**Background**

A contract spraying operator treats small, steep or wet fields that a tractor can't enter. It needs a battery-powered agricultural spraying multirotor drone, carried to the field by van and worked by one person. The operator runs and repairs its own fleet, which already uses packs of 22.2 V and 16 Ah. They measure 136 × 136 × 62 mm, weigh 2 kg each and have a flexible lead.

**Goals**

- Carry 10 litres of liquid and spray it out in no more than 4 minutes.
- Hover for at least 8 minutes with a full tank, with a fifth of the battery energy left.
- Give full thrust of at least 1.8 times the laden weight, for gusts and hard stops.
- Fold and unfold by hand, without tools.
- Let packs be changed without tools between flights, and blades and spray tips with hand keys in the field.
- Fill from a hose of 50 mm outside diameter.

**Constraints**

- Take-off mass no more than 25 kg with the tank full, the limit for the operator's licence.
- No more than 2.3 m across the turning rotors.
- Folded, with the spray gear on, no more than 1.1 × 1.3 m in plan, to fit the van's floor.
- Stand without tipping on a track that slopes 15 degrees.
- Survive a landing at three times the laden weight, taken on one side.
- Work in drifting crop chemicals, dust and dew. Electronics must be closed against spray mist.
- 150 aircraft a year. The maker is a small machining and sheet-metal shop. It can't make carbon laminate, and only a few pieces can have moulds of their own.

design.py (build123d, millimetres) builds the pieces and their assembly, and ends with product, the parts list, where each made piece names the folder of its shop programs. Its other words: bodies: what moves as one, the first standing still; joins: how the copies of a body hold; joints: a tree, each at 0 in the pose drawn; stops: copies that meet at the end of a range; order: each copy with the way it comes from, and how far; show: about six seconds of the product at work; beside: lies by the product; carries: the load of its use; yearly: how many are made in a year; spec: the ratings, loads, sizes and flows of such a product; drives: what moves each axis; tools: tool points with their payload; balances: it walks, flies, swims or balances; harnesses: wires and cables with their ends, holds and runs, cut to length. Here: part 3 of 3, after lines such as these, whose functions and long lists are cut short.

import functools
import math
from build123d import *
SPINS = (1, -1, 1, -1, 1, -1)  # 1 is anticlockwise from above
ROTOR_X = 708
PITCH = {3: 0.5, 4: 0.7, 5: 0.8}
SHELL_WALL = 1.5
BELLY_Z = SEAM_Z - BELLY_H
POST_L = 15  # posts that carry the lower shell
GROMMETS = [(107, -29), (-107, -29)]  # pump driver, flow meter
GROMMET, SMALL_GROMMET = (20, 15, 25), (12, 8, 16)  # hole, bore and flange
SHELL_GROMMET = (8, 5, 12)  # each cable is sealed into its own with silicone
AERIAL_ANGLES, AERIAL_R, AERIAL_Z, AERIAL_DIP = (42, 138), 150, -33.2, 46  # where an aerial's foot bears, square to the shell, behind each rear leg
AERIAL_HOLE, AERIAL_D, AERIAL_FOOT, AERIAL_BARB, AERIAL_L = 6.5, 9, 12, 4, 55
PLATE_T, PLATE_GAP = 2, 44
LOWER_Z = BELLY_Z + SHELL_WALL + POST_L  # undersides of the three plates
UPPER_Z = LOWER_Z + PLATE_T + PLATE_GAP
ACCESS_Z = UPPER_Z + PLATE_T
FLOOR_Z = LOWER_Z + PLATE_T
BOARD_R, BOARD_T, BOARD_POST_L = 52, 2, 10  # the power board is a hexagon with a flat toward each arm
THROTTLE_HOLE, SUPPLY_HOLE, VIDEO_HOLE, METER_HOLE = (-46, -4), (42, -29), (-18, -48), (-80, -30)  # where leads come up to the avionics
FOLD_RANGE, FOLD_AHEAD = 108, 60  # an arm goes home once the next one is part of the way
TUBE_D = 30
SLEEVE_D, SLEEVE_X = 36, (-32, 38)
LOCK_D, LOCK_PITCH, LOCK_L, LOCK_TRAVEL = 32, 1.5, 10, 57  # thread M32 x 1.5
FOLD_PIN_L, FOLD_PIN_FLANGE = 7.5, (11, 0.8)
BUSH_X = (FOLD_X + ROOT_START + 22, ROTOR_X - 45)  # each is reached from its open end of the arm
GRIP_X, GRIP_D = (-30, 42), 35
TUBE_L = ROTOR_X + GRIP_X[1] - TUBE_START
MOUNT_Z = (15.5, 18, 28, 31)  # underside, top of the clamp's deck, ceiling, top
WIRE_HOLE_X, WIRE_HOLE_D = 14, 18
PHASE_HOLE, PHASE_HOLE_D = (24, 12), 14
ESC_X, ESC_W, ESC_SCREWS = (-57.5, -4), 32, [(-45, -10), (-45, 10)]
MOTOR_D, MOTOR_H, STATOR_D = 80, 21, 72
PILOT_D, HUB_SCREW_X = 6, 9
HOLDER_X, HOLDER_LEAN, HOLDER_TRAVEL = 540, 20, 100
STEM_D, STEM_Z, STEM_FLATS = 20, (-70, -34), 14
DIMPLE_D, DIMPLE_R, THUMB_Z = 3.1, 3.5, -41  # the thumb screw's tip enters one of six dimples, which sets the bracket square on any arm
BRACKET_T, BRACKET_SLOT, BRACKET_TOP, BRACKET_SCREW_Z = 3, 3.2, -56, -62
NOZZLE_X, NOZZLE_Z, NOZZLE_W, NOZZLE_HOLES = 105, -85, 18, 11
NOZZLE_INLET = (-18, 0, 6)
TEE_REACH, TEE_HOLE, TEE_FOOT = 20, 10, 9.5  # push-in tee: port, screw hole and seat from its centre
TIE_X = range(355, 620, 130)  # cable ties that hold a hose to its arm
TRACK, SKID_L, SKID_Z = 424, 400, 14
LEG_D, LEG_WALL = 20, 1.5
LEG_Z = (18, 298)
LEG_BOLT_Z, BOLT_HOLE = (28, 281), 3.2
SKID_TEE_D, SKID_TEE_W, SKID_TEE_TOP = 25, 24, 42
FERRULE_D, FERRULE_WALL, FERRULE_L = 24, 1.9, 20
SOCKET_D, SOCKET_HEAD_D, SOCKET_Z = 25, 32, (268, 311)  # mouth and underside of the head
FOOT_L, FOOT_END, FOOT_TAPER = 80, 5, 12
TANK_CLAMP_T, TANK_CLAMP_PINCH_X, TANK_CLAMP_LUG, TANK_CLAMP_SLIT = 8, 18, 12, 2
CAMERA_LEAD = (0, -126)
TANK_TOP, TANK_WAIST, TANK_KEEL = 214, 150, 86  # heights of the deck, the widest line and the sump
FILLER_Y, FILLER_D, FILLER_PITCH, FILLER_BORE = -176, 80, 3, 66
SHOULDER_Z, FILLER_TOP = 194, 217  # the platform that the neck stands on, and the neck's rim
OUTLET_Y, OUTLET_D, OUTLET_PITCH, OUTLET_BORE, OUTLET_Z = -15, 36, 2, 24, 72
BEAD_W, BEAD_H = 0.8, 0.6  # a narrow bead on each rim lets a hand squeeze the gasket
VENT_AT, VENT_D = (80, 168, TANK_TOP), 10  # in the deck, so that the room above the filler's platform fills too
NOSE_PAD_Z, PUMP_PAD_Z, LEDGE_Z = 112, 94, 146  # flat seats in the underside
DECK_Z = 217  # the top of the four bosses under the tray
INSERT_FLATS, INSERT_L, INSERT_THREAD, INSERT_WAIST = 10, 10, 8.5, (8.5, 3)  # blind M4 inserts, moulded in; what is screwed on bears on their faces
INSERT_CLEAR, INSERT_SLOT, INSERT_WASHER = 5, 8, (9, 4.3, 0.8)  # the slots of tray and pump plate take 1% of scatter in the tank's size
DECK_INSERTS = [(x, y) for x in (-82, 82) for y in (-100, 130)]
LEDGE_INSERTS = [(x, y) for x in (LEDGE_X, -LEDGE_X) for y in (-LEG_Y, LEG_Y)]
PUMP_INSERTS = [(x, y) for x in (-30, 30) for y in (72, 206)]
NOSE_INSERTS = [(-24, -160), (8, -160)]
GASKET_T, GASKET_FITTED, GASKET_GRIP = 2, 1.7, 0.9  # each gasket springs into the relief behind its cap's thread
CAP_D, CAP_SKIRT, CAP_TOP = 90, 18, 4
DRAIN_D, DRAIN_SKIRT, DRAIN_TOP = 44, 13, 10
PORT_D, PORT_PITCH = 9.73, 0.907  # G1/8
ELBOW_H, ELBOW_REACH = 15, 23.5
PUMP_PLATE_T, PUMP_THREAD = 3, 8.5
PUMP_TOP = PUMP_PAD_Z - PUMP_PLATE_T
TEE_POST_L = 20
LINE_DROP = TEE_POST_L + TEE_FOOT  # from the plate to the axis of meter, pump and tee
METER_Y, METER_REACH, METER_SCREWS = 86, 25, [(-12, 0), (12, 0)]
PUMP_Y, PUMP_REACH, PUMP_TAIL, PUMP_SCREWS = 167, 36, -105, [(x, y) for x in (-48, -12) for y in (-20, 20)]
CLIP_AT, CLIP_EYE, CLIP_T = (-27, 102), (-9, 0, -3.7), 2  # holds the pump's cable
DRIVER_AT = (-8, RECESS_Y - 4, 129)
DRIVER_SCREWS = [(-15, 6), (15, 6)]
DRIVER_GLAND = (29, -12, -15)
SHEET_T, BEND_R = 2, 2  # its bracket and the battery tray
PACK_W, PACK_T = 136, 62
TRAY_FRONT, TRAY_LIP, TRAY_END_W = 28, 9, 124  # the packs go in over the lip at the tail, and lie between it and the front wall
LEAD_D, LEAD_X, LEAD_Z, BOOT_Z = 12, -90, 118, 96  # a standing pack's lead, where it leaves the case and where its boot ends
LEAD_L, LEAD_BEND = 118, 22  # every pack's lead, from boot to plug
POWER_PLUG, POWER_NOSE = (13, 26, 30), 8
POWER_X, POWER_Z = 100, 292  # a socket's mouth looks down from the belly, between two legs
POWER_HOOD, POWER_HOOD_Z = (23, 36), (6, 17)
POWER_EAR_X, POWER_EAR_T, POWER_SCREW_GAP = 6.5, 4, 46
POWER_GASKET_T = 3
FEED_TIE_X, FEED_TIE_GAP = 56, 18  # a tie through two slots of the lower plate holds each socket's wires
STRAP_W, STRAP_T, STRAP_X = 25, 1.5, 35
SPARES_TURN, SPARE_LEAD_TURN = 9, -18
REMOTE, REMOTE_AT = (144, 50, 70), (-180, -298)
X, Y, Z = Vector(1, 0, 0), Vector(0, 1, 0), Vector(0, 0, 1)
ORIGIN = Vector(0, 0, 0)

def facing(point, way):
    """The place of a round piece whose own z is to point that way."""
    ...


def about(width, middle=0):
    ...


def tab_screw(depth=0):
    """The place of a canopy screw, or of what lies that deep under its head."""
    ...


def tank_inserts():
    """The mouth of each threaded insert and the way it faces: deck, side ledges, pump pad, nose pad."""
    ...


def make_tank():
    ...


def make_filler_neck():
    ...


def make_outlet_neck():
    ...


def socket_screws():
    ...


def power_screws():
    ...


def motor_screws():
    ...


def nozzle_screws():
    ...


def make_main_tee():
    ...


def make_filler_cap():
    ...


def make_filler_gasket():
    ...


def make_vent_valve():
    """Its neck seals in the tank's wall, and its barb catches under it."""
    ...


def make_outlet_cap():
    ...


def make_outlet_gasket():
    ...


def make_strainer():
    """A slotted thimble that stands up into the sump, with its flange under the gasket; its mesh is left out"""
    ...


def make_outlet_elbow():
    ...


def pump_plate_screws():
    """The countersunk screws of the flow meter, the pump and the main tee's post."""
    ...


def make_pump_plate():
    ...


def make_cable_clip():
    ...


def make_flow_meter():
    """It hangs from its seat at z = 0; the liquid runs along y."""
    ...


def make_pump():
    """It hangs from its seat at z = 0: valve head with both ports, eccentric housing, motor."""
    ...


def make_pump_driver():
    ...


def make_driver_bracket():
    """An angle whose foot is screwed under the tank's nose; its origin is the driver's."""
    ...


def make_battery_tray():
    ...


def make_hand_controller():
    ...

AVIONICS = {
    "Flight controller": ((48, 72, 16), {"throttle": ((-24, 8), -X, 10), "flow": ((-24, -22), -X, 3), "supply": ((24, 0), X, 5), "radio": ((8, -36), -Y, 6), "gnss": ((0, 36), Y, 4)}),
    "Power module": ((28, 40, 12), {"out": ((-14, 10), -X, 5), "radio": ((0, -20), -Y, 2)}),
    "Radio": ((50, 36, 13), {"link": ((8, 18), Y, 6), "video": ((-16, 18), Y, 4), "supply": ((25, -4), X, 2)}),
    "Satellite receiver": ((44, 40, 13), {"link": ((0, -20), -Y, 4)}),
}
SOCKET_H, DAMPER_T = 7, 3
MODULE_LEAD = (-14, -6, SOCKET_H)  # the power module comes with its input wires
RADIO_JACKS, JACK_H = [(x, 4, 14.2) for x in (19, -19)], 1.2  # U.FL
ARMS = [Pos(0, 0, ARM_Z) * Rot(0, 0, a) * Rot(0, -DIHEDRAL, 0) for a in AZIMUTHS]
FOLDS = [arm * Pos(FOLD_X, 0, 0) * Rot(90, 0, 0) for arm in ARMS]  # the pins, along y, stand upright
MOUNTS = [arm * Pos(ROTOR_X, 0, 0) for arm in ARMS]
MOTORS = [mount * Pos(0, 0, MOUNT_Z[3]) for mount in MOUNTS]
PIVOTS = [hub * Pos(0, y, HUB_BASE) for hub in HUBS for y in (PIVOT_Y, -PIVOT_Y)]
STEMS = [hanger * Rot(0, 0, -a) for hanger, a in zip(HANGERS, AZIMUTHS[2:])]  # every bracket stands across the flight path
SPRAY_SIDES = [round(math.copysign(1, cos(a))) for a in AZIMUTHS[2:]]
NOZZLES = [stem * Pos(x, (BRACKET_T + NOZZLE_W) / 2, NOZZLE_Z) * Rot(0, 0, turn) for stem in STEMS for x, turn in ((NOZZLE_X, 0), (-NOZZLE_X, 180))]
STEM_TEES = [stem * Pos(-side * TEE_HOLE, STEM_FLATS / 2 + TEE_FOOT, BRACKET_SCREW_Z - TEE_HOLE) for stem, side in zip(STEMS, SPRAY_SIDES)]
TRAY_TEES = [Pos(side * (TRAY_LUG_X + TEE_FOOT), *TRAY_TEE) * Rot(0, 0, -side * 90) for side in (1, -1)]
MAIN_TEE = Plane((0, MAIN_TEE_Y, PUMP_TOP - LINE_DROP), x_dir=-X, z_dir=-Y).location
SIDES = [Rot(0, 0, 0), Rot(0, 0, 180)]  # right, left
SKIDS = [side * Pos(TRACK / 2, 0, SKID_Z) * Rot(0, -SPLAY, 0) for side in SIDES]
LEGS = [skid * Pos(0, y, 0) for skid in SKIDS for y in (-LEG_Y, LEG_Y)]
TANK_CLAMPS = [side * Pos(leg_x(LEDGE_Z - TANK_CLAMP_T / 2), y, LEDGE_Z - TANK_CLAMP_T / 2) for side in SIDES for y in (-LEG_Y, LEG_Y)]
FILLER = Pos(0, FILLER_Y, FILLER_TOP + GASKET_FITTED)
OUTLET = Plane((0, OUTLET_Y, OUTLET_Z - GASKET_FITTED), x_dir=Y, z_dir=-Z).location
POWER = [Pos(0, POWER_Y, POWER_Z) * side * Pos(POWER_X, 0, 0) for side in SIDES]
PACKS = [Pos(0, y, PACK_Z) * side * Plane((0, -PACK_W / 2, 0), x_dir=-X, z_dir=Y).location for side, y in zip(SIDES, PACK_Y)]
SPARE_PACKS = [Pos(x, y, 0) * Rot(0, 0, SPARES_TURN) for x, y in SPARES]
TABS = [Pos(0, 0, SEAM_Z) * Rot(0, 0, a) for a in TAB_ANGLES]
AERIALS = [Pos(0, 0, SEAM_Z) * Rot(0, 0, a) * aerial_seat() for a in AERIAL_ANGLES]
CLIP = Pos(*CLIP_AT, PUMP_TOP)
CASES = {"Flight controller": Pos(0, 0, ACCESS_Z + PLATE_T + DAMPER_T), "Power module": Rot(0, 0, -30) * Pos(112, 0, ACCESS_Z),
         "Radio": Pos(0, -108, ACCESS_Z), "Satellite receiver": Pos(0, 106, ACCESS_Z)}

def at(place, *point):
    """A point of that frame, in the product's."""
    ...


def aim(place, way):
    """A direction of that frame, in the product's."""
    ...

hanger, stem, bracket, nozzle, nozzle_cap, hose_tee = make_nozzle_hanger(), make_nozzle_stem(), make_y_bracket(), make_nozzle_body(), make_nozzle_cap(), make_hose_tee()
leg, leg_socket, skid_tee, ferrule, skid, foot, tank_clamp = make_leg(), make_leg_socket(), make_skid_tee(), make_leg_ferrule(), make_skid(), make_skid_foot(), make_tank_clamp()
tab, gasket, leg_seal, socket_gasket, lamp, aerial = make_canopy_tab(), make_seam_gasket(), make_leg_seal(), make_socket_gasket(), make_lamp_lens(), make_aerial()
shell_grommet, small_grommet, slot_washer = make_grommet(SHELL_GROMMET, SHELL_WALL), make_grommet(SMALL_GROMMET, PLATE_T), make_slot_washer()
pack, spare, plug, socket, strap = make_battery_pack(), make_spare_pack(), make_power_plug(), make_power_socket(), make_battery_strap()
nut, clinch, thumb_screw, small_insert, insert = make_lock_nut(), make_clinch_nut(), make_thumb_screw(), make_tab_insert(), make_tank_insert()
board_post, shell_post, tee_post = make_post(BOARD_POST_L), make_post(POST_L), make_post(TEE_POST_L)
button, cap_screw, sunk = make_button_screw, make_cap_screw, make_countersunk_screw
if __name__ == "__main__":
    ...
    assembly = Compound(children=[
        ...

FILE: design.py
        *[p * stem for p in STEMS],  # Nozzle stem
        *[p * facing((-DIMPLE_R - 8, 0, THUMB_Z), -X) * thumb_screw for p in STEMS],  # Thumb screw
        *[p * bracket for p in STEMS],  # Y bracket
        *[p * facing((0, -BRACKET_T / 2, BRACKET_SCREW_Z), -Y) * button(3, 25) for p in STEMS],  # Bracket screw
        *[p * facing((0, STEM_FLATS / 2 + TEE_FOOT + 2, BRACKET_SCREW_Z), Y) * nut for p in STEMS],  # Bracket nut
        *[p * hose_tee for p in STEM_TEES + TRAY_TEES],  # Hose tee

        *[p * nozzle for p in NOZZLES],  # Nozzle body
        *[p * nozzle_cap for p in NOZZLES],  # Nozzle cap
        *[p * facing((x, -BRACKET_T / 2, NOZZLE_Z), -Y) * button(3, 12) for p in STEMS for x in nozzle_screws()],  # Nozzle screw
        *[p * leg_socket for p in LEGS],  # Leg socket
        *[Pos(*p, FLOOR_Z) * button(4, 10) for p in socket_screws()],  # Leg socket screw
        *[p * leg for p in LEGS],  # Leg
        *[p * Pos(0, 0, LEG_Z[0]) * ferrule for p in LEGS],  # Leg ferrule
        *[p * skid_tee for p in LEGS],  # Skid tee
        *[p * facing((0, -d / 2, z), -Y) * button(3, 30) for p in LEGS for d, z in zip((FERRULE_D, SOCKET_D), LEG_BOLT_Z)],  # Leg bolt
        *[p * facing((0, d / 2, z), Y) * nut for p in LEGS for d, z in zip((FERRULE_D, SOCKET_D), LEG_BOLT_Z)],  # Leg nut
        *[p * facing((SKID_TEE_D / 2, 0, 0), X) * button(3, 30) for p in LEGS],  # Skid bolt
        *[p * facing((-SKID_TEE_D / 2, 0, 0), -X) * nut for p in LEGS],  # Skid nut
        *[p * skid for p in SKIDS],  # Skid
        *[p * facing(way * SKID_L / 2, way) * foot for p in SKIDS for way in (Y, -Y)],  # Skid foot
        *[p * tank_clamp for p in TANK_CLAMPS],  # Tank clamp
        *[p * facing((TANK_CLAMP_PINCH_X, -TANK_CLAMP_LUG / 2, 0), -Y) * cap_screw(3, 12) for p in TANK_CLAMPS],  # Tank clamp screw
        Pos(0, 0, 0) * make_tank(),  # Tank-1
        Pos(0, FILLER_Y, SHOULDER_Z) * make_filler_neck(),  # Filler neck-1
        facing((0, OUTLET_Y, TANK_KEEL), -Z) * make_outlet_neck(),  # Outlet neck-1
        *[facing(mouth, way) * insert for mouth, way in tank_inserts()],  # Tank insert
        *[facing((*p, LEDGE_Z - TANK_CLAMP_T), -Z) * button(4, 14) for p in LEDGE_INSERTS],  # Tank screw
        FILLER * make_filler_cap(),  # Filler cap-1
        FILLER * Pos(0, 0, -GASKET_T) * make_filler_gasket(),  # Filler gasket-1
        Pos(VENT_AT) * make_vent_valve(),  # Vent valve-1
        OUTLET * make_outlet_cap(),  # Outlet cap-1
        OUTLET * Pos(0, 0, -GASKET_T) * make_outlet_gasket(),  # Outlet gasket-1
        OUTLET * make_strainer(),  # Strainer-1
        OUTLET * Pos(0, 0, DRAIN_TOP) * make_outlet_elbow(),  # Outlet elbow-1
        Pos(0, 0, PUMP_TOP) * make_pump_plate(),  # Pump plate-1
        *[facing((*p, PUMP_TOP), -Z) * slot_washer for p in PUMP_INSERTS],  # Pump plate washer
        *[facing((*p, PUMP_TOP - INSERT_WASHER[2]), -Z) * button(4, 10) for p in PUMP_INSERTS],  # Pump plate screw
        *[Pos(*p, PUMP_PAD_Z) * sunk(3, 10) for p in pump_plate_screws()],  # Pump screw
        CLIP * make_cable_clip(),  # Cable clip-1
        CLIP * Pos(0, 0, PUMP_PLATE_T) * sunk(3, 10),  # Clip screw-1
        CLIP * facing((0, 0, -CLIP_T), -Z) * nut,  # Clip nut-1
        Pos(0, METER_Y, PUMP_TOP) * make_flow_meter(),  # Flow meter-1
        Pos(0, PUMP_Y, PUMP_TOP) * make_pump(),  # Pump-1
        *[Pos(*p, PUMP_TOP - TEE_POST_L) * tee_post for p in pump_plate_screws()[-2:]],  # Tee post
        MAIN_TEE * make_main_tee(),  # Main tee-1
        *[MAIN_TEE * facing((x, 2, TEE_HOLE), Y) * button(3, 16) for x in (-TEE_HOLE, TEE_HOLE)],  # Main tee screw
        Pos(DRIVER_AT) * make_driver_bracket(),  # Driver bracket-1
        Pos(DRIVER_AT) * make_pump_driver(),  # Pump driver-1
        *[Pos(DRIVER_AT) * facing((x, SHEET_T, z), Y) * button(3, 8) for x, z in DRIVER_SCREWS],  # Driver screw
        *[facing((*p, NOSE_PAD_Z - SHEET_T), -Z) * button(4, 8) for p in NOSE_INSERTS],  # Driver bracket screw
        Pos(0, 0, DECK_Z) * make_battery_tray(),  # Battery tray-1
        *[Pos(*p, DECK_Z + SHEET_T) * slot_washer for p in DECK_INSERTS],  # Tray washer
        *[Pos(*p, DECK_Z + SHEET_T + INSERT_WASHER[2]) * button(4, 10) for p in DECK_INSERTS],  # Tray screw
        *[p * facing((x, -TEE_FOOT - SHEET_T, TEE_HOLE), -Y) * button(3, 20) for p in TRAY_TEES for x in (-TEE_HOLE, TEE_HOLE)],  # Tray tee screw
        *[p * facing((x, 2, TEE_HOLE), Y) * nut for p in TRAY_TEES for x in (-TEE_HOLE, TEE_HOLE)],  # Tray tee nut
        *[p * socket for p in POWER],  # Power socket
        *[Pos(*p, FLOOR_Z) * clinch for p in power_screws()],  # Power socket nut
        *[facing((*p, LOWER_Z - POWER_EAR_T), -Z) * button(3, 8) for p in power_screws()],  # Power socket screw
        *[p * Pos(0, 0, POWER_HOOD_Z[0] - POWER_GASKET_T) * socket_gasket for p in POWER],  # Socket gasket
        *[p * pack for p in PACKS],  # Battery pack
        *[p * Rot(180, 0, 0) * plug for p in POWER],  # Power plug
        *[Pos(x, 0, DECK_Z) * strap for x in (-STRAP_X, STRAP_X)],  # Battery strap
        *[p * spare for p in SPARE_PACKS],  # Spare pack
        Pos(*REMOTE_AT, PACK_W) * Rot(0, 0, SPARES_TURN) * make_hand_controller(),  # Hand controller-1
    ])


# ---------------------------------------------------------------- Pieces

def copies(name, count, first=1):
    return [f"{name}-{k}" for k in range(first, first + count)]


def of(i, *kinds):
    """The copies that belong to arm, leg or nozzle bracket i; a kind is a name, or a name and how many each has."""
    counted = [(kind, 1) if isinstance(kind, str) else kind for kind in kinds]
    return [copy for name, each in counted for copy in copies(name, each, i * each + 1)]


def tube_of(i):
    return f"Red arm tube-{i + 1}" if i < 2 else f"White arm tube-{i - 1}"


def blades_of(i):
    return of(i // 2, ("Propeller blade CCW" if SPINS[i] > 0 else "Propeller blade CW", 2))


def made(material, finish, *names, **more):
    return {name: {"folder": name.lower().replace(" ", "_"), "material": material, "finish": finish, **more} for name in names}


def standard(code, *names, material="stainless steel 304"):
    return {name: {"bought": code, "material": material, "finish": "stainless steel"} for name in names}


def unit(name, material, finish, grams, threads=()):
    return {"bought": name, "material": material, "finish": finish, "grams": grams, **({"threads": list(threads)} if threads else {})}


def thread(d, start, way, length, pitch=None, male=False):
    return {"male": male, "d": d, "pitch": pitch or PITCH[d], "from": list(start), "to": list(Vector(start) + way * length)}


def post(length, grams):
    return unit(f"brass spacer post, tapped M3 through, {length} long", "brass", "nickel", grams, [thread(3, ORIGIN, Z, length / 2), thread(3, Z * length, -Z, length / 2)])


def grommet(size, panel, grams):
    return {**unit(f"rubber grommet for a {size[0]} mm hole, {size[0]} x {size[1]}, {panel} mm panel", "rubber", "black rubber", grams), "flexible": True}


ALLOY, BRIGHT, BLACK = "aluminium 6061-T6", "aluminium", "black anodised"
MOTOR = "brushless outrunner motor 7212, 180 KV, 50 V, 47 A peak, on two 6901-2RS bearings"
NOZZLE = "flat-fan spray nozzle, 0.4 l/min at 3 bar, with anti-drip valve and 6 mm push-in inlet"
CAMERA_UNIT = "FPV camera with two LED lamps, 12 V 5 W"
PACK = "smart LiPo battery pack 6S 22.2 V 16 Ah, with protection board and thermistor"
SPARE = PACK + ", with its lead and plug"

PIECES = {
    **made("aluminium 7075-T6", BLACK, "Lower plate", "Upper plate", "Access plate", "Y bracket"),
    **made(ALLOY, BLACK, "Inner saddle", "Outer saddle", "Inner cap", "Outer cap", "Nozzle hanger", "Nozzle stem", "Leg", "Skid", "Skid tee", "Tank clamp"),
    **made(ALLOY, BRIGHT, "Arm root", "Motor saddle", "Motor cap", "Motor mount", "End cap", "Leg socket", "Leg ferrule"),
    **made(ALLOY, BRIGHT, "Knuckle", threads=[thread(LOCK_D, X * SLEEVE_X[1], -X, LOCK_L, LOCK_PITCH, True)]),
    **made(ALLOY, BRIGHT, "Lock sleeve", threads=[thread(LOCK_D, X * SLEEVE_X[1], -X, LOCK_L, LOCK_PITCH)]),
    **made("stainless steel 303", "stainless steel", "Fold pin"),
    **made(ALLOY, "#c8202c paint", "Red arm tube", folder="arm_tube"),
    **made(ALLOY, "white paint", "White arm tube", folder="arm_tube"),
    **made("aluminium 7075-T6", BRIGHT, "Hub", "Hub plate"),
    **made("aluminium 5052-H32", BLACK, "Battery tray", "Pump plate", "Driver bracket"),
    **made("ASA", "white plastic", "Canopy", "Lower shell"),
    **made("PA12", "white plastic", "Canopy tab"),
    **made("PA6-GF30", "#26262c plastic", "Propeller blade CCW", "Propeller blade CW"),
    **made("HDPE", "#e8ecf2 plastic", "Tank"),
    **made("HDPE", "#e8ecf2 plastic", "Filler neck", threads=[thread(FILLER_D, Z * (FILLER_TOP - SHOULDER_Z - BEAD_H), -Z, 5.3 * FILLER_PITCH, FILLER_PITCH, True)]),
    **made("HDPE", "#e8ecf2 plastic", "Outlet neck", threads=[thread(OUTLET_D, Z * (TANK_KEEL - OUTLET_Z - BEAD_H), -Z, 4.2 * OUTLET_PITCH, OUTLET_PITCH, True)]),
    **made("PP", "black plastic", "Filler cap", threads=[thread(FILLER_D, Z * -CAP_SKIRT, Z, CAP_SKIRT - 5, FILLER_PITCH)]),
    **made("PP", "black plastic", "Outlet cap", threads=[thread(OUTLET_D, Z * -DRAIN_SKIRT, Z, DRAIN_SKIRT - 4, OUTLET_PITCH)]),
    **made("foam", "#23252b plastic", "Blade holder", "Damping pad"),  # EVA
    **made("rubber EPDM", "black rubber", "Skid foot", "Cable bush"),
    **made("foam", "white plastic", "Seam gasket", "Arm seal", "Leg seal", "Socket gasket"),  # closed-cell EPDM sponge
    **made("rubber FKM", "black rubber", "Filler gasket", "Outlet gasket"),
    **made("FR4", "black plastic", "Power board"),  # lacquered against spray mist after its test
    "Motor base": unit(MOTOR, "aluminium 7075", BRIGHT, 36, [thread(3, (*p, 0), Z, 6) for p in motor_screws()]),
    "Motor stator": unit(MOTOR, "copper on silicon steel", "copper", 235),
    "Bearing outer ring": unit(MOTOR, "bearing steel 100Cr6", "steel", 7),
    "Bearing inner ring": unit(MOTOR, "bearing steel 100Cr6", "steel", 3.9),
    "Motor circlip": unit(MOTOR, "spring steel", "blackened steel", 0.5),
    "Motor magnet ring": unit(MOTOR, "steel and neodymium", "black paint", 82),
    "Motor bell": unit(MOTOR, "aluminium and steel", BRIGHT, 42, [thread(3, (x, 0, MOTOR_H), -Z, 5) for x in (-HUB_SCREW_X, HUB_SCREW_X)]),
    "Motor controller": unit("low-profile speed controller (ESC) on a heat plate, lacquered, with solder pads, 12S, 80 A, its current limit set to 47 A, reporting its speed on the throttle wire", "aluminium and epoxy", "black plastic", 35,
                             [thread(3, (*p, MOUNT_Z[2]), -Z, 7) for p in ESC_SCREWS]),
    "Flight controller": unit("flight controller with IMU and barometer, 5 V 3 W", "aluminium", "dark grey paint", 85),
    "Power module": unit("power module with input wires, 15 to 100 V in, 5 V 3 A and 12 V 2 A out", "aluminium", BLACK, 30),
    "Radio": unit("2.4 GHz control and video radio with two U.FL sockets, 12 V 4 W", "ABS", "black plastic", 45),
    "Aerial": unit("2.4 GHz snap-in elbow dipole aerial for a 6.5 mm hole, with coax and U.FL plug", "TPE", "black plastic", 6),
    "Satellite receiver": unit("GNSS receiver with compass, CAN, 5 V 1 W", "ABS", "black plastic", 35),
    "Camera": unit(CAMERA_UNIT, "ABS", "black plastic", 58),
    "Camera lens": unit(CAMERA_UNIT, "glass", "#30203c plastic", 2),
    "Lamp lens": unit(CAMERA_UNIT, "PC", "#fffbe8 plastic", 1),
    "Pump": unit("diaphragm pump 12 V 60 W, 5 l/min, 5 bar, 8 mm push-in ports", "PP and steel", "black plastic", 520, [thread(3, (*p, 0), -Z, PUMP_THREAD) for p in PUMP_SCREWS]),
    "Pump driver": unit("potted pump driver, 15 to 90 V in, 12 V 6 A out", "aluminium", "#8f93a0 paint", 70, [thread(3, (x, 0, z), -Y, 7) for x, z in DRIVER_SCREWS]),
    "Flow meter": unit("turbine flow meter 0.3 to 6 l/min, 5 V, 8 mm push-in ports", "acetal (POM)", "white plastic", 35, [thread(3, (*p, 0), -Z, PUMP_THREAD) for p in METER_SCREWS]),
    "Outlet elbow": unit("push-in elbow G1/8, 8 mm tube, swivelling, 10 bar", "pbt", "black plastic", 14, [thread(PORT_D, ORIGIN, -Z, 6, PORT_PITCH, True)]),
    "Main tee": unit("push-in reducing tee 8 to 6 mm, with mounting holes", "pbt", "black plastic", 10),
    "Hose tee": unit("push-in tee 6 mm, with mounting holes", "pbt", "black plastic", 8),
    "Nozzle body": unit(NOZZLE, "acetal (POM)", "black plastic", 15, [thread(3, (x, -NOZZLE_W / 2, 0), Y, NOZZLE_W) for x in about(NOZZLE_HOLES)]),
    "Nozzle cap": unit(NOZZLE, "acetal (POM)", "#d8222c plastic", 10),
    "Strainer": unit("flanged thimble strainer 20 x 28, 50 mesh", "PP", "blue plastic", 2),
    "Vent valve": unit("snap-in float vent for a 10 mm hole: passes air both ways, shuts against liquid", "rubber FKM", "black rubber", 4),
    "Battery pack": unit(PACK, "ABS", "black plastic", 1980),
    "Power plug": unit("QS8-S anti-spark plug, 110 A, 100 V", "PA6", "black plastic", 20),
    "Power socket": unit("QS8-S socket in its right-angle panel holder, 110 A, 100 V", "PA6", "black plastic", 24),
    "Battery strap": unit("hook-and-loop webbing strap 25 x 850", "fabric", "black plastic", 22),
    "Spare pack": unit(SPARE, "ABS", "black plastic", 2015),
    "Hand controller": unit("2.4 GHz hand transmitter with two aerials and its own cell", "ABS", "black plastic", 520),
    "Shell grommet": grommet(SHELL_GROMMET, SHELL_WALL, 0.5),
    "Plate grommet": grommet(GROMMET, PLATE_T, 2),
    "Small grommet": grommet(SMALL_GROMMET, PLATE_T, 1),
    "Cable clip": unit("moulded loop clip for 5 mm cable, M3 screw", "PA6", "black plastic", 0.4),
    "Blade washer": unit("nylon shim washer 13 x 20 x 0.5", "pa66", "white plastic", 0.1),
    "Wave washer": {**unit("wave spring washer 12 x 18 x 0.2, for 12 mm shaft, 25 N", "stainless steel 301", "stainless steel", 0.22), "flexible": True},
    "Lock ring": {"bought": "ORING 29.5x1.5", "material": "rubber EPDM", "finish": "black rubber"},
    "Thumb screw": unit("knurled thumb screw M3 x 8, with collar, head 12 x 7.5, with a nylon locking patch", "stainless steel 303", "black paint", 3.7, [thread(3, ORIGIN, -Z, 8, male=True)]),
    "Board post": post(BOARD_POST_L, 1.8),
    "Shell post": post(POST_L, 2.6),
    "Tee post": post(TEE_POST_L, 3.5),
    "Tab insert": {"bought": "INSERT M3x6"},
    "Tank insert": unit("blind hexagon nut for moulding in, M4, 10 across flats, 10 long, with a waist", "brass", "nickel", 5.7, [thread(4, ORIGIN, -Z, INSERT_THREAD)]),
    "Friction washer": unit("phenolic fibre friction washer 8.2 x 21 x 0.5", "phenolic laminate", "brown plastic", 0.2),
    "Disc spring": unit("disc spring DIN 2093 A, 16 x 8.2 x 0.9, 1010 N", "stainless spring steel 301", "stainless steel", 1.05),
    **{name: unit("full-length grooved pin DIN 1473, 4 x 6", "stainless steel 303", "stainless steel", 0.6) for name in ("Tube pin", "Clocking pin")},
    **standard("CLINCH M3", "Access nut", "Camera nut", "Power socket nut", material="hardened stainless steel A286"),  # harder than the 7075 plates
    **standard("ISO10511 M3", "Bracket nut", "Leg nut", "Skid nut", "Tray tee nut", "Clip nut"),
    **standard("ISO10642 M3x10", "Hanger screw", "Clip screw", "Pump screw"),
    **standard("ISO10642 M3x8", "Motor screw"),
    **standard("ISO4762 M3x12", "Hub screw", "Tank clamp screw"),
    **standard("ISO7380 M3x6", "Access screw", "Board post screw", "Board screw"),
    **standard("ISO7380 M3x8", "Saddle screw", "Canopy screw", "Shell post screw", "Shell screw", "Camera screw", "Driver screw", "Controller screw", "Power socket screw", "End cap screw"),
    **standard("ISO7380 M3x10", "Retaining screw", "Pinch screw"),
    **standard("ISO7380 M3x12", "Nozzle screw"),
    **standard("ISO7380 M3x16", "Main tee screw"),
    **standard("ISO7380 M3x20", "Tray tee screw"),
    **standard("ISO7380 M3x25", "Bracket screw"),
    **standard("ISO7380 M3x30", "Outer clamp screw", "Mount screw", "Leg bolt", "Skid bolt"),
    **standard("ISO7380 M3x35", "Inner clamp screw"),
    **standard("ISO7380 M4x8", "Driver bracket screw"),
    **standard("ISO7380 M4x10", "Leg socket screw", "Pump plate screw", "Tray screw"),
    **standard("ISO7380 M4x14", "Tank screw"),
    **standard("ISO7380 M5x8", "Pivot screw", "Fold screw"),
    **standard("ISO7089 M4", "Pump plate washer", "Tray washer"),
}

# ---------------------------------------------------------------- Bodies, joins and joints

MOTOR_FIXED = ("Motor base", "Motor stator", ("Bearing outer ring", 2))
MOTOR_TURNING = ("Motor bell", "Motor magnet ring", "Motor circlip", ("Bearing inner ring", 2))
NOZZLE_GEAR = ("Nozzle hanger", ("Hanger screw", 2), "Nozzle stem", "Thumb screw", "Y bracket", "Bracket screw", "Bracket nut", "Hose tee", ("Nozzle body", 2), ("Nozzle cap", 2), ("Nozzle screw", 4))
GROMMETS_IN = {"Lower shell-1": copies("Shell grommet", 2), "Lower plate-1": copies("Small grommet", 2, 4), "Upper plate-1": ["Small grommet-1"],
               "Access plate-1": ["Plate grommet-1", *copies("Small grommet", 2, 2)]}
UNLOCKED = 360 * LOCK_TRAVEL / LOCK_PITCH

bodies = {"frame": ["Lower plate-1"], "filler cap": ["Filler cap-1", "Filler gasket-1"]}
joints = [{"name": "filler", "type": "screw", "on": "frame", "moves": "filler cap", "at": at(FILLER), "axis": [0, 0, 1], "pitch": FILLER_PITCH, "range": [0, 2160], "comes_out": True}]
stops, drives = [], []
joins = [
    *[[nut, "Upper plate-1", "press"] for nut in copies("Access nut", 6)],  # these and the lower plate's nuts are clinched
    *[[nut, "Lower plate-1", "press"] for nut in copies("Camera nut", 2) + copies("Power socket nut", 4)],
    *[[*of(k, "Tab insert", "Canopy tab"), "press"] for k in range(4)],  # melted in
    *[[tab, "Canopy-1", "glue"] for tab in copies("Canopy tab", 4)],
    *[[gasket, "Lower shell-1", "glue"] for gasket in copies("Seam gasket", 6)],
    *[[copy, panel, "snap"] for panel, grommets in GROMMETS_IN.items() for copy in grommets],
    *[[aerial, "Lower shell-1", "snap"] for aerial in copies("Aerial", 2)],
    *[[seal, "Lower shell-1", "press"] for seal in copies("Leg seal", 4)],
    *[[*of(k, "Socket gasket", "Power socket"), "glue"] for k in range(2)],
    *[[*of(k, "Power plug", "Power socket"), "press"] for k in range(2)],  # held by its spring contacts and pulled by hand
    *[[f"Battery strap-{k}", held, "tie"] for k in (1, 2) for held in (*copies("Battery pack", 2), "Battery tray-1")],  # closed by hook and loop
    *[[f"{case}-1", "Upper plate-1", "glue"] for case in ("Power module", "Radio", "Satellite receiver")],  # double-sided tape, as on both faces of the damping pad
    ["Damping pad-1", "Access plate-1", "glue"], ["Flight controller-1", "Damping pad-1", "glue"],
    *[[foot, f"Skid-{s + 1}", "press"] for s in range(2) for foot in of(s, ("Skid foot", 2))],
    *[["Hand controller-1", pack, "rests"] for pack in copies("Spare pack", 2)],
    ["Filler neck-1", "Tank-1", "weld"], ["Outlet neck-1", "Tank-1", "weld"],  # spin welded
    ["Vent valve-1", "Tank-1", "snap"],
    ["Filler gasket-1", "Filler cap-1", "press"], ["Outlet gasket-1", "Outlet cap-1", "press"],  # sprung in behind the thread
]

for i, arm in enumerate(ARMS):
    n, ahead = i + 1, i or len(ARMS)
    root_bush, arm_bush = of(i, ("Cable bush", 2))
    bodies[f"arm {n}"] = [tube_of(i), arm_bush, *of(i, "Knuckle", ("Fold pin", 2), ("Friction washer", 2), ("Fold screw", 2), "Lock ring", ("Tube pin", 2)),
                          *of(i, "Motor saddle", "Clocking pin", "Motor cap", "End cap", "End cap screw", "Motor mount", ("Mount screw", 4), ("Pinch screw", 2)),
                          *of(i, "Motor controller", ("Controller screw", 2), ("Motor screw", 4), *MOTOR_FIXED), *(of(i - 2, *NOZZLE_GEAR) if i >= 2 else [])]
    bodies[f"sleeve {n}"] = of(i, "Lock sleeve")
    bodies[f"holder {n}"] = of(i, "Blade holder")
    bodies[f"rotor {n}"] = of(i, *MOTOR_TURNING, "Hub", "Hub plate", ("Hub screw", 2), ("Pivot screw", 2), ("Blade washer", 4), ("Wave washer", 2))
    joins += [*[[seal, f"Arm root-{n}", "press"] for seal in (f"Arm seal-{n}", root_bush)], *[[pin, f"Knuckle-{n}", "press"] for pin in of(i, ("Fold pin", 2), ("Tube pin", 2))],
              [tube_of(i), f"Knuckle-{n}", "glue"], [arm_bush, tube_of(i), "press"], [*of(i, "Clocking pin", "Motor saddle"), "press"]]
    joints += [
        {"name": f"fold {n}", "type": "hinge", "on": "frame", "moves": f"arm {n}", "at": at(FOLDS[i]), "axis": aim(arm, Z), "range": [0, FOLD_RANGE],
         "after": {f"lock {n}": UNLOCKED, f"lock {ahead}": UNLOCKED, f"fold {ahead}": FOLD_AHEAD}, "holds_by": [f"Friction washer-{2 * n}", f"Arm root-{n}"]},
        {"name": f"lock {n}", "type": "screw", "on": f"arm {n}", "moves": f"sleeve {n}", "at": at(FOLDS[i]), "axis": aim(arm, X), "pitch": LOCK_PITCH, "range": [0, UNLOCKED], "comes_out": True,
         "holds_by": of(i, "Lock ring", "Lock sleeve")},
        {"name": f"holder {n}", "type": "slide", "on": f"arm {n}", "moves": f"holder {n}", "at": at(arm, HOLDER_X, 0, 0), "axis": aim(arm, -Y), "range": [0, HOLDER_TRAVEL], "loose": True},
        {"name": f"rotor {n}", "type": "hinge", "on": f"arm {n}", "moves": f"rotor {n}", "at": at(MOTORS[i]), "axis": aim(arm, Z)},
    ]
    stops += [{"joint": f"fold {n}", "at": end, "between": of(i, "Knuckle", "Arm root")} for end in (0, FOLD_RANGE)]
    # The motor gives 0.053 N m an ampere, up to 6500 rpm. A laden hover takes 1.2 N m for 45 N at 4100 rpm; the peak gives 95 N at 5900 rpm.
    drives += [{"joint": f"rotor {n}", "by": of(i, "Motor stator", "Motor magnet ring"), "rated": 1.3, "peak": 2.5, "speed": 39000}]
    for k, (side, way) in enumerate((("a", -Z), ("b", Z))):  # folded inward at 0, straight out at 90
        bodies[f"blade {n}{side}"] = [blades_of(i)[k]]
        joints += [{"name": f"blade {n}{side}", "type": "hinge", "on": f"rotor {n}", "moves": f"blade {n}{side}", "at": at(PIVOTS[2 * i + k]), "axis": aim(arm, way), "range": [0, 180],
                    "holds_by": [f"Blade washer-{4 * i + 2 * k + 2}", blades_of(i)[k]]}]
joins += [[*of(k, "Tank clamp", "Leg"), "clamp"] for k in range(4)]


# ---------------------------------------------------------------- Order of assembly
# Screws into metal are set with medium threadlocker
# M3 screws are tightened to 0.6 N m, those of the arm clamps and hubs to 1.1 N m, M4 screws to 2 N m and M5 screws to 3 N m.
# Where they clamp plastic (shell, camera, power sockets, tees, cable clip), M3 screws and nuts get only 0.14 N m over their running torque, and a threadlocker made for plastics.

def put(names, way=None, travel=30, frame=Location()):
    step = {"put": [names] if isinstance(names, str) else names}
    return {**step, "from": aim(frame, way), "travel": travel} if way is not None else step


def group(name, steps, way, travel, frame=Location()):
    """Built aside, then put on as one."""
    return [{"group": name, "steps": steps}, put(f"@{name}", way, travel, frame)]


def with_grommets(panel):
    return [put(panel), put(GROMMETS_IN[panel], Z)]


def arm_steps(i):
    arm, (root_bush, arm_bush) = ARMS[i], of(i, ("Cable bush", 2))
    drive = [put(of(i, "Motor mount")), put(of(i, *MOTOR_FIXED, *MOTOR_TURNING), Z, 30, arm), put(of(i, ("Motor screw", 4)), -Z, 30, arm),
             put(of(i, "Motor controller"), -Z, 30, arm), put(of(i, ("Controller screw", 2)), Z, 30, arm)]
    hanger = [put(of(i, "Motor cap")), put(of(i - 2, "Nozzle hanger"), -Z, 30, arm), put(of(i - 2, ("Hanger screw", 2)), Z, 40, arm)]
    cap = group(f"hanger {i + 1}", hanger, -Z, 30, arm) if i >= 2 else [put(of(i, "Motor cap"), -Z, 30, arm)]
    pins = [{"put": [pin], "path": [aim(arm, way * -(FOLD_PIN_L + 1)), aim(arm, Y * 30)]} for pin, way in zip(of(i, ("Fold pin", 2)), (Z, -Z))]

    def above_and_below(name):
        return [put(copy, way, 20, arm) for copy, way in zip(of(i, (name, 2)), (Z, -Z))]

    return [
        put(of(i, "Arm root")), put(of(i, "Knuckle"), X, 40, arm), put(of(i, ("Friction washer", 2)), Y, 30, arm), *pins, *above_and_below("Disc spring"), *above_and_below("Fold screw"),
        put(of(i, "Arm seal"), -X, 120, arm), put(of(i, "Lock ring"), X, 70, arm), put(tube_of(i), X, 60, arm), *above_and_below("Tube pin"), put(of(i, "Lock sleeve"), X, TUBE_L + 80, arm),
        put(arm_bush, X, 100, arm), put(root_bush, -X, 40, arm),  # the loom is drawn through the straight, open arm, and the bushes follow it from both ends
        put(of(i, "Motor saddle"), Z, 30, arm), put(of(i, "Clocking pin"), Z, 20, arm), *group(f"drive {i + 1}", drive, Z, 30, arm), *cap,
        put(of(i, ("Mount screw", 4), ("Pinch screw", 2)), -Z, 60, arm), put(of(i, "End cap"), X, 20, arm), put(of(i, "End cap screw"), -Z, 20, arm),
    ]


def nozzle_steps(k):
    arm, stem = ARMS[k + 2], STEMS[k]
    parts = list(zip(of(k, ("Nozzle body", 2)), of(k, ("Nozzle cap", 2))))
    bracket = [put(of(k, "Nozzle stem")), put(of(k, "Y bracket"), -Z, 30, stem), put(of(k, "Bracket screw"), -Y, 40, stem), put(of(k, "Hose tee"), Y, 30, stem), put(of(k, "Bracket nut"), Y, 20, stem),
               *[put(list(nozzle), Y, 30, stem) for nozzle in parts], put(of(k, ("Nozzle screw", 4)), -Y, 30, stem)]
    return [*group(f"nozzles {k + 3}", bracket, -Z, 30, arm), put(of(k, "Thumb screw"), -X, 20, stem)]


def propeller_steps(i):
    arm, washers = ARMS[i], of(i, ("Blade washer", 4))
    low, high = blades_of(i)[::-SPINS[i]]
    propeller = [put(of(i, "Hub")), put(washers[::2], Z, 20, arm), put(low, Z, 30, arm), put(high, Z, 30, arm), put(washers[1::2], Z, 20, arm),
                 put(of(i, ("Wave washer", 2)), Z, 20, arm), put(of(i, "Hub plate"), Z, 20, arm), put(of(i, ("Pivot screw", 2)), Z, 30, arm)]
    return [*group(f"propeller {i + 1}", propeller, Z, 30, arm), put(of(i, ("Hub screw", 2)), Z, 30, arm), put(of(i, "Blade holder"), -Y, HOLDER_TRAVEL, arm)]


def leg_bolt_steps(k, which):
    """The cross bolt at a leg's foot (0) or head (1)."""
    return [put(of(k, ("Leg bolt", 2))[which], -Y, 34, LEGS[k]), put(of(k, ("Leg nut", 2))[which], Y, 12, LEGS[k])]


def skid_steps(s):
    skid, legs = SKIDS[s], (2 * s, 2 * s + 1)
    runner = [put(of(s, "Skid")), *[put(of(k, "Skid tee"), way, 170, skid) for k, way in zip(legs, (-Y, Y))], put(of(s, ("Skid bolt", 2)), X, 45, skid), put(of(s, ("Skid nut", 2)), -X, 20, skid),
              *[put(foot, way, FOOT_L + 10, skid) for foot, way in zip(of(s, ("Skid foot", 2)), (Y, -Y))]]
    return [put(of(s, ("Leg ferrule", 2)), -Z, 30, skid), *group(f"skid {s + 1}", runner, -Z, 40, skid), *[step for k in legs for step in leg_bolt_steps(k, 0)]]


pump_steps = [put("Pump plate-1"), put("Cable clip-1", -Z), put("Clip screw-1", Z), put("Clip nut-1", -Z),
              put(["Pump-1", *copies("Tee post", 2)], -Z), put(copies("Pump screw", 6, 3), Z),
              put("Flow meter-1", -Y, 40), put(copies("Pump screw", 2), Z),  # meter and tee each slide up to the pump with their short hose in, and are screwed down after
              put("Main tee-1", Y, 40), put(copies("Main tee screw", 2), -Z, 50)]
tank_steps = [
    put(["Tank-1", *copies("Tank insert", len(tank_inserts()))]),  # moulded in: the wall shuts each insert in by its waist and flats
    put("Filler neck-1", Z), put("Outlet neck-1", -Z), put("Vent valve-1", Z),
    *group("outlet", [put("Outlet cap-1"), put("Strainer-1", Z), put("Outlet gasket-1", Z), put("Outlet elbow-1", -Z)], -Z, 40),
    *group("pump line", pump_steps, -Z, 70), put(copies("Pump plate washer", 4), -Z, 70), put(copies("Pump plate screw", 4), -Z, 70),
    *group("driver", [put("Driver bracket-1"), put("Pump driver-1", -Y), put(copies("Driver screw", 2), Y, 40)], -Y, 80), put(copies("Driver bracket screw", 2), -Z),
    *group("tray", [put("Battery tray-1"), *[step for k, way in enumerate((X, -X)) for step in (
        put(f"Hose tee-{k + 5}", way), put(of(k, ("Tray tee screw", 2)), -way), put(of(k, ("Tray tee nut", 2)), way))]], Z, 30),
    put(copies("Tray washer", 4), Z, 60), put(copies("Tray screw", 4), Z, 60),
    *group("filler", [put("Filler cap-1"), put("Filler gasket-1", -Z)], Z, 70),
]
canopy_steps = [put("Canopy-1"), *[step for k, tab in enumerate(TABS) for step in group(f"tab {k + 1}", [put(of(k, "Canopy tab")), put(of(k, "Tab insert"), Z, 15, tab * tab_screw())], -Z, 30)]]

order = [
    *with_grommets("Lower plate-1"), put(copies("Camera nut", 2) + copies("Power socket nut", 4), Z),
    put(copies("Inner saddle", 6) + copies("Outer saddle", 6) + copies("Board post", 4), Z), put(copies("Saddle screw", 24) + copies("Board post screw", 4), -Z),
    put(copies("Leg socket", 4) + copies("Shell post", 4), -Z), put(copies("Leg socket screw", 8) + copies("Shell post screw", 4), Z, 40),
    put("Power board-1", Z), put(copies("Board screw", 4), Z),  # both feeds are soldered on the bench; their sockets pass down through the plate's middle
    put(copies("Power socket", 2), -Z), put(copies("Power socket screw", 4), -Z), put(copies("Socket gasket", 2), -Z),
    *[step for i in range(6) for step in group(f"arm {i + 1}", arm_steps(i), Z, 60)],
    put(copies("Inner cap", 6) + copies("Outer cap", 6), Z),
    *group("upper plate", [*with_grommets("Upper plate-1"), put(copies("Access nut", 6), -Z)], Z, 100),
    put(copies("Inner clamp screw", 12) + copies("Outer clamp screw", 12) + copies("Retaining screw", 6), Z, 50),
    *group("lower shell", [*with_grommets("Lower shell-1"), put(copies("Seam gasket", 6), Z), *[put(of(k, "Aerial"), Z, 20, p) for k, p in enumerate(AERIALS)]], -Z, 100),
    put(copies("Shell screw", 4), -Z, 50),
    put(["Camera-1", "Camera lens-1", *copies("Lamp lens", 2)], -Y, 60), put(copies("Camera screw", 2), -Z, 60),
    *[step for k, leg in enumerate(LEGS) for step in (put(of(k, "Leg seal"), -Z, 50, leg), put(of(k, "Leg"), -Z, 40, leg), *leg_bolt_steps(k, 1))],
    *group("tank", tank_steps, -Z, 260),
    *[step for k, leg in enumerate(LEGS) for step in (put(of(k, "Tank clamp"), -Z, 140, leg), put(of(k, "Tank clamp screw"), -Y, 20, leg))], put(copies("Tank screw", 4), -Z),
    *skid_steps(0), *skid_steps(1),
    *[step for k in range(4) for step in nozzle_steps(k)],
    put(["Power module-1", "Radio-1", "Satellite receiver-1"], Z),
    *group("autopilot", [*with_grommets("Access plate-1"), put("Damping pad-1", Z), put("Flight controller-1", Z)], Z, 60), put(copies("Access screw", 6), Z),
    *group("canopy", canopy_steps, Z, 130), *[put(of(k, "Canopy screw"), Z, 20, tab * tab_screw()) for k, tab in enumerate(TABS)],
    *[step for i in range(6) for step in propeller_steps(i)],
    *[{"put": [pack], "path": [[0, 0, TRAY_LIP - SHEET_T + 1], [0, 3 * PACK_W, 0]]} for pack in ("Battery pack-2", "Battery pack-1")],
    {"put": copies("Battery strap", 2), "in_place": "threaded"},
    *[{"put": of(k, "Power plug"), "path": [aim(side, move) for move in (Z * -(POWER_NOSE + 4), X * 100)]} for k, side in enumerate(SIDES)],
    *[put(of(k, "Spare pack"), -Y, 100, SPARE_PACKS[k]) for k in (1, 0)], put("Hand controller-1", -Y, 100),
]


# ---------------------------------------------------------------- Wiring and hoses
# Rails
#   VBAT   44.4 V, 80 A in a laden hover, 250 A for seconds: two 6S packs, put in series by the power board. Pulling either pack's plug cuts every drive.
#          The packs' protection boards cut a short circuit; the motors have no fuse, which would drop the aircraft. D1 clamps surges at 82 V.
#   VPUMP  44.4 V, 1.5 A, fuse F1 3 A: pump driver, which gives the pump 12 V, 5 A
#   VAUX   44.4 V, 0.4 A, fuse F2 1 A: power module, which gives 5 V, 0.9 A (flight controller, receiver, flow meter) and 12 V, 0.8 A (radio, camera)
# Loads and sensors
#   Motors 1 to 6, 13 A each and 41 A at the peak: an 80 A controller under each, which holds the phase current to the motor's 47 A, by "Motor n"; supply (J3 to J8) and throttle (J9 to J14) come by "Arm n". They run without encoders or brakes.
#   Pump: pump driver, by "Pump"; supply and speed signal come from J16 by "Pump driver"
#   Flight controller: throttles and pump speed to J15 by "Throttles"; "Flow meter", "Receiver" and "Radio link" are its inputs; the radio also brings the stop command
#     It refuses take-off until the motor controllers report, on the throttle wires, that all six rotors turn
#   Packs: SENSE gives the flight controller the voltage of both, HALF that of the lower one; it turns for home when either pack runs low
#   Camera and lamps: radio, by "Camera"; its two aerials: by "Coax n"

def end(on, by, place, point, out, row=None, **more):
    return {"on": on, "by": by, "at": at(place, *point), "out": aim(place, out), **({"row": aim(place, row)} if row is not None else {}), **more}


def on_board(ref, **more):
    return {"board": "Power board-1", "ref": ref, **more}


def on_case(name, socket):
    (x, y), way, pins = AVIONICS[name][1][socket]
    return end(f"{name}-1", f"JST GH {pins}", CASES[name], (x, y, SOCKET_H), way, Z.cross(way), after="@autopilot", keyed="a label names its socket")

def tie(on, place, point, along):
    return {"tie": on, "at": at(place, *point), "along": aim(place, along)}


def lead(name, after, a, b, way, holds=None, cover=None, **conductors):
    """A harness with two ends; way gives the free lengths, points and holds between them."""
    run = ["a", *way, "b"]
    return {"name": name, "after": after, "ends": {"a": a, "b": b}, "holds": holds or {}, "runs": [{"via": run, "cover": cover} if cover else run], **conductors}


def pin_to_pin(size, *cores):
    """Silicone wires, one for each net, colour and current."""
    return [[net, f"a.{k}", f"b.{k}", f"{size} silicone {colour}", amps] for k, (net, colour, amps) in enumerate(cores, 1)]


def cable(kind, d, *cores):
    return [{"kind": kind, "d": d, "from": "a", "to": "b", "cores": [[net, str(k), str(k), colour, amps] for k, (net, colour, amps) in enumerate(cores, 1)]}]


def hose(name, after, a, b, way, holds=None, d=6):
    ends = [end(on, "fitting", place, point, out) for on, place, point, out in (a, b)]
    return lead(name, after, *ends, way, holds, cables=[{"kind": f"clear PU hose {d}x{d - 2}", "d": d, "from": "a", "to": "b"}])


def tee_port(name, place, way):
    return name, place, way * TEE_REACH, way


def signals(*nets):
    return [(net, colour, 0.01) for net, colour in zip(nets, ("white", "yellow", "green", "blue", "orange", "violet", "grey"))]


def supply(net, amps):
    return (net, "red", amps), ("GND", "black", amps)


def up_the_leg(s, d):
    """Two ties behind the right (0) or left (1) front leg, and the seal in the belly's grommet."""
    k, side = ((0, 1), (3, -1))[s]
    ties = {name: tie(f"Leg-{k + 1}", LEGS[k], (0, side * (LEG_D + d) / 2, z), Z) for name, z in (("low", 175), ("high", 232))}
    return {**ties, "belly": {"by": "glue", "on": f"Shell grommet-{s + 1}", "at": [*GROMMETS[s], BELLY_Z], "along": [0, 0, 1]}}


def through_access(hole):
    return [[*hole, z] for z in (UPPER_Z - 5, ACCESS_Z + 5)]


FRAME, DRIVER_PLACE = Location(), Pos(DRIVER_AT)
METER, PUMP = Pos(0, METER_Y, PUMP_TOP - LINE_DROP), Pos(0, PUMP_Y, PUMP_TOP - LINE_DROP)
ARM_AMPS, PHASE_AMPS, PACK_AMPS = 13, 22, 80  # hovering with a full tank
COAX_D, COAX_R = 1.4, 131
ESC_Z = (MOUNT_Z[1] + MOUNT_Z[2]) / 2
harnesses = []

for i, (arm, mount) in enumerate(zip(ARMS, MOUNTS)):
    n, esc_copy = i + 1, f"Motor controller-{i + 1}"
    harnesses += [{
        "name": f"Arm {n}", "after": f"Cable bush-{2 * i + 1}",
        "ends": {"power": on_board(f"J{n + 2}", fitted_in_place=True, after=f"@arm {n}"), "throttle": on_board(f"J{n + 8}", fitted_in_place=True, after=f"@arm {n}"),
                 "esc": end(esc_copy, "solder", mount, (ESC_X[1], -4, ESC_Z), X, Y, pitch=3.8)},
        "holds": {name: {"by": copy, "at": at(arm, x, 0, 0), "along": aim(arm, X)} for name, copy, x in zip(("root", "tail"), of(i, ("Cable bush", 2)), BUSH_X)},
        "runs": [["power", 43, "root"], ["throttle", 60, "root"], {"via": ["root", 557, at(FOLDS[i]), "tail"], "cover": "braid"},  # aramid, in case the fold pinches it
                 ["tail", 94, at(mount, -10, 0, -5), at(mount, WIRE_HOLE_X + 3, -2, 11), "esc"]],
        "wires": [["VBAT", "power.2", "esc.2", "AWG14 silicone red", ARM_AMPS], ["GND", "power.1", "esc.3", "AWG14 silicone black", ARM_AMPS],
                  [f"M{n}", "throttle.1", "esc.1", "AWG26 silicone white", 0.01], ["GND", "throttle.2", "esc.4", "AWG26 silicone black", 0.01]],
    }, lead(f"Motor {n}", esc_copy, end(f"Motor stator-{n}", "lead", MOTORS[i], (*PHASE_HOLE, 4), -Z, Y, pitch=3.8), end(esc_copy, "solder", mount, (ESC_X[1], 10, ESC_Z - 1), X, Y, pitch=3.8),
            [36], wires=pin_to_pin("AWG14", *[(f"{phase}{n}", colour, PHASE_AMPS) for phase, colour in zip("UVW", ("blue", "yellow", "orange"))]))]

for k, (socket, poles) in enumerate(zip(POWER, (("VBAT", "MID"), ("MID", "GND")))):
    n, pair, feed_z = k + 1, pin_to_pin("AWG6", (poles[0], "red", PACK_AMPS), (poles[1], "black", PACK_AMPS)), sum(POWER_HOOD_Z) / 2
    harnesses += [
        lead(f"Feed {n}", f"Power socket-{n}", end(f"Power socket-{n}", "solder", socket, (-POWER_HOOD[0] / 2, 0, feed_z), -X, Y, pitch=12), on_board(f"J{n}"),
             [32, "tie", 61], {"tie": tie("Lower plate-1", socket, (FEED_TIE_X - POWER_X, 0, feed_z), -X)}, wires=pair),
        lead(f"Pack {n}", f"Power plug-{n}", end(f"Battery pack-{n}", "lead", PACKS[k], (LEAD_X, 0, BOOT_Z), -Z, Y, pitch=7.4),
             end(f"Power socket-{n}", "XT90", socket, (0, 0, -POWER_PLUG[2]), -Z, Y, drawn=f"Power plug-{n}", amps=110, mm2=14), [LEAD_L], cover="braid", wires=pair),
    ]

for k, (a, side) in enumerate(zip(AERIAL_ANGLES, (1, -1))):  # each coax comes up past the upper plate's edge and is taped round its rim
    tapes = {name: {"by": "tape", "on": "Upper plate-1", "at": at(Rot(0, 0, a - side * turn), COAX_R, 0, ACCESS_Z + COAX_D / 2), "along": aim(Rot(0, 0, a - side * turn), -side * Y)}
             for name, turn in (("rear", 30), ("front", 92))}
    harnesses += [lead(f"Coax {k + 1}", "Radio-1", end(f"Aerial-{k + 1}", "lead", AERIALS[k], Z * -AERIAL_BARB, -Z), end("Radio-1", "U.FL", CASES["Radio"], RADIO_JACKS[k], Z, exit=[side, 0, 0]),
                       [115, at(Rot(0, 0, a - side * 7), COAX_R + 13, 0, UPPER_Z), "rear", 150, at(Rot(0, 0, a - side * 62), COAX_R + 2, 0, ACCESS_Z + COAX_D), "front", 70], tapes,
                       cables=[{"kind": "coax", "d": COAX_D, "from": "a", "to": "b"}])]

harnesses += [
    lead("Pump driver", "@skid 2", end("Pump driver-1", "lead", DRIVER_PLACE, DRIVER_GLAND, X), on_board("J16", fitted_in_place=True),
         [290, [70, -180, 108], [128, -85, 112], [158, -32, 135], "low", 57, "high", 73, "belly", 140, [*GROMMETS[0], FLOOR_Z + 3], [88, -38, 346], [40, -22, 351]], up_the_leg(0, 4.6),
         cables=cable("4x0.25 cable", 4.6, *supply("VPUMP", 1.5), *signals("PUMP"), ("GND", "brown", 0.01))),
    lead("Pump", "@skid 2", end("Pump driver-1", "lead", DRIVER_PLACE, (-DRIVER_GLAND[0], *DRIVER_GLAND[1:]), -X), end("Pump-1", "solder", PUMP, (PUMP_TAIL, 0, 0), -X, Y),
         [322, [-66, -168, 104], [-52, -40, 80], "clip", 149, [-70, 130, 84], [-128, 142, 68]], {"clip": {"by": "Cable clip-1", "at": at(CLIP, *CLIP_EYE), "along": [0, 1, 0]}},
         cables=cable("2x0.75 cable", 5.4, ("PUMP+", "red", 5), ("PUMP-", "black", 5))),
    lead("Flow meter", "@autopilot", end("Flow meter-1", "lead", METER, (-15, 0, 12), -X), {**on_case("Flight controller", "flow"), "fitted_in_place": True},
         [270, [-70, 70, 72], [-160, -25, 120], "low", 57, "high", 75, "belly", 135, [*GROMMETS[1], FLOOR_Z + 3], [*METER_HOLE, ACCESS_Z]], up_the_leg(1, 3.5),
         cables=cable("3x0.14 cable", 3.5, ("+5V", "red", 0.02), *signals("FLOW"), ("GND", "black", 0.02))),
    lead("Throttles", "@upper plate", on_board("J15"), on_case("Flight controller", "throttle"), [95, [-18, -12, 345], *through_access(THROTTLE_HOLE)],
         wires=pin_to_pin("AWG28", *signals("M1", "M2", "M3", "M4", "M5", "M6", "PUMP"), ("GND", "black", 0.05), ("HALF", "brown", 0.01), ("GND", "black", 0.05))),
    lead("Power module", "@upper plate", on_board("J17"), end("Power module-1", "lead", CASES["Power module"], MODULE_LEAD, -X, Y, pitch=1.6),
         [140, [10, -32, 346], *through_access(SUPPLY_HOLE)],
         wires=pin_to_pin("AWG26", *supply("VAUX", 0.4), *signals("SENSE"))),
    lead("Controller supply", "@autopilot", on_case("Power module", "out"), on_case("Flight controller", "supply"), [75],
         wires=pin_to_pin("AWG26", *supply("+5V", 0.45), *supply("+5V", 0.45), *signals("SENSE"))),
    lead("Radio supply", "@autopilot", on_case("Power module", "radio"), on_case("Radio", "supply"), [75], cover="twisted", wires=pin_to_pin("AWG26", *supply("+12V", 0.8))),
    lead("Radio link", "@autopilot", on_case("Flight controller", "radio"), on_case("Radio", "link"), [50], cover="twisted",
         wires=pin_to_pin("AWG28", *signals("SBUS", "TX>RX", "RX>TX", "CTS>RTS", "RTS>CTS"), ("GND", "black", 0.05))),
    lead("Receiver", "@autopilot", on_case("Flight controller", "gnss"), on_case("Satellite receiver", "link"), [45], cover="twisted",
         wires=pin_to_pin("AWG28", ("+5V", "red", 0.2), *signals("CAN_H", "CAN_L"), ("GND", "black", 0.2))),
    lead("Camera", "Camera-1", end("Camera-1", "lead", FRAME, (*CAMERA_LEAD, LOWER_Z), Z, X, pitch=1), on_case("Radio", "video"), [149, [-4, -100, 342], *through_access(VIDEO_HOLE)],
         cover="twisted", wires=pin_to_pin("AWG28", *supply("+12V", 0.42), *signals("VIDEO", "LAMPS"))),
    hose("Suction hose", "@pump line", ("Outlet elbow-1", OUTLET, (ELBOW_REACH, 0, DRAIN_TOP + ELBOW_H), X), ("Flow meter-1", METER, Y * -METER_REACH, -Y), [57.5], d=8),
    hose("Meter hose", "@pump line", ("Flow meter-1", METER, Y * METER_REACH, Y), ("Pump-1", PUMP, Y * -PUMP_REACH, -Y), [20], d=8),
    hose("Pressure hose", "@pump line", ("Pump-1", PUMP, Y * PUMP_REACH, Y), tee_port("Main tee-1", MAIN_TEE, Z), [20], d=8),
]

for s, side in enumerate((1, -1)):
    harnesses += [hose(f"Riser {s + 1}", "@tray", tee_port("Main tee-1", MAIN_TEE, -side * X), tee_port(f"Hose tee-{s + 5}", TRAY_TEES[s], -side * X),
                       [258, [side * 72, 240, 82], [side * 98, 216, 155], [side * 107, 194, 215]])]

for k, side in enumerate(SPRAY_SIDES):
    arm, s, stem_tee, is_side_arm = ARMS[k + 2], side < 0, (f"Hose tee-{k + 1}", STEM_TEES[k]), k in (0, 3)
    slack = [330 - 20 * side, [side * 150, 80, 244], [side * 222, 50, 290]] if is_side_arm else [246, [side * 120, 172, 290]]  # hangs free under the fold
    ties = {f"t{j}": tie(tube_of(k + 2), arm, (x, side * (TUBE_D / 2 + 3), 0), X) for j, x in enumerate(TIE_X)}
    harnesses += [hose(f"Arm hose {k + 3}", f"Thumb screw-{k + 1}", tee_port(f"Hose tee-{s + 5}", TRAY_TEES[s], side * X if is_side_arm else Z), tee_port(*stem_tee, Z),
                       [*slack, "t0", TIE_X.step, "t1", TIE_X.step, "t2", 126 if is_side_arm else 141, at(arm, ROTOR_X + GRIP_X[0], side * 19, -14)], ties)]
    harnesses += [hose(f"Nozzle hose {2 * k + j + 1}", f"Thumb screw-{k + 1}", tee_port(*stem_tee, way), (f"Nozzle body-{2 * k + j + 1}", NOZZLES[2 * k + j], NOZZLE_INLET, -X),
                       [78 if way.X == side else 58.5])
                  for j, way in enumerate((X, -X))]


def every(joint, value):
    """That joint of all six arms, at one value."""
    return {joint.format(i + 1): value for i in range(len(ARMS))}


product = {
    "name": "Six-rotor crop-spraying drone, 10 litres",
    "yearly": 150,
    "pieces": PIECES,
    "bodies": bodies,
    "joins": joins,
    "joints": joints,
    "stops": stops,
    "drives": drives,
    "balances": True,  # it flies
    "tools": [{"on": "Tank-1", "at": [0, 0, TANK_WAIST], "payload_kg": 10}],
    "carries": [{"on": ["Tank-1"], "newtons": 100}],
    "beside": copies("Spare pack", 2),
    "harnesses": harnesses,
    "order": order,
    "show": [
        {"move": every("holder {}", HOLDER_TRAVEL), "seconds": 0.5},
        {"move": every("blade {}a", 90) | every("blade {}b", 90), "seconds": 1},
        {"move": {f"rotor {i + 1}": 1440 * spin for i, spin in enumerate(SPINS)}, "seconds": 3, "steady": True},
        {"move": every("blade {}a", 0) | every("blade {}b", 0) | every("lock {}", UNLOCKED), "seconds": 1},
        {"move": every("fold {}", 100), "seconds": 1.5},
    ],
    "spec": {
        "grams": 16900 + 4550,  # an estimate of the dry aircraft with its packs, plus the spare packs and the hand controller
        "volts": 44.4,
        "watts": 3550,
        "flows": [{"of": "water", "in": [0, FILLER_Y, SHOULDER_Z], "out": at(NOZZLES[-1], 0, 0, -33), "bore": 3}],
        "loads": [{"on": f"Motor mount-{i + 1}", "newtons": 95, "way": aim(ARMS[i], Z), "at": at(MOTORS[i])} for i in (0, 2)],  # a rotor's peak thrust
    },
}
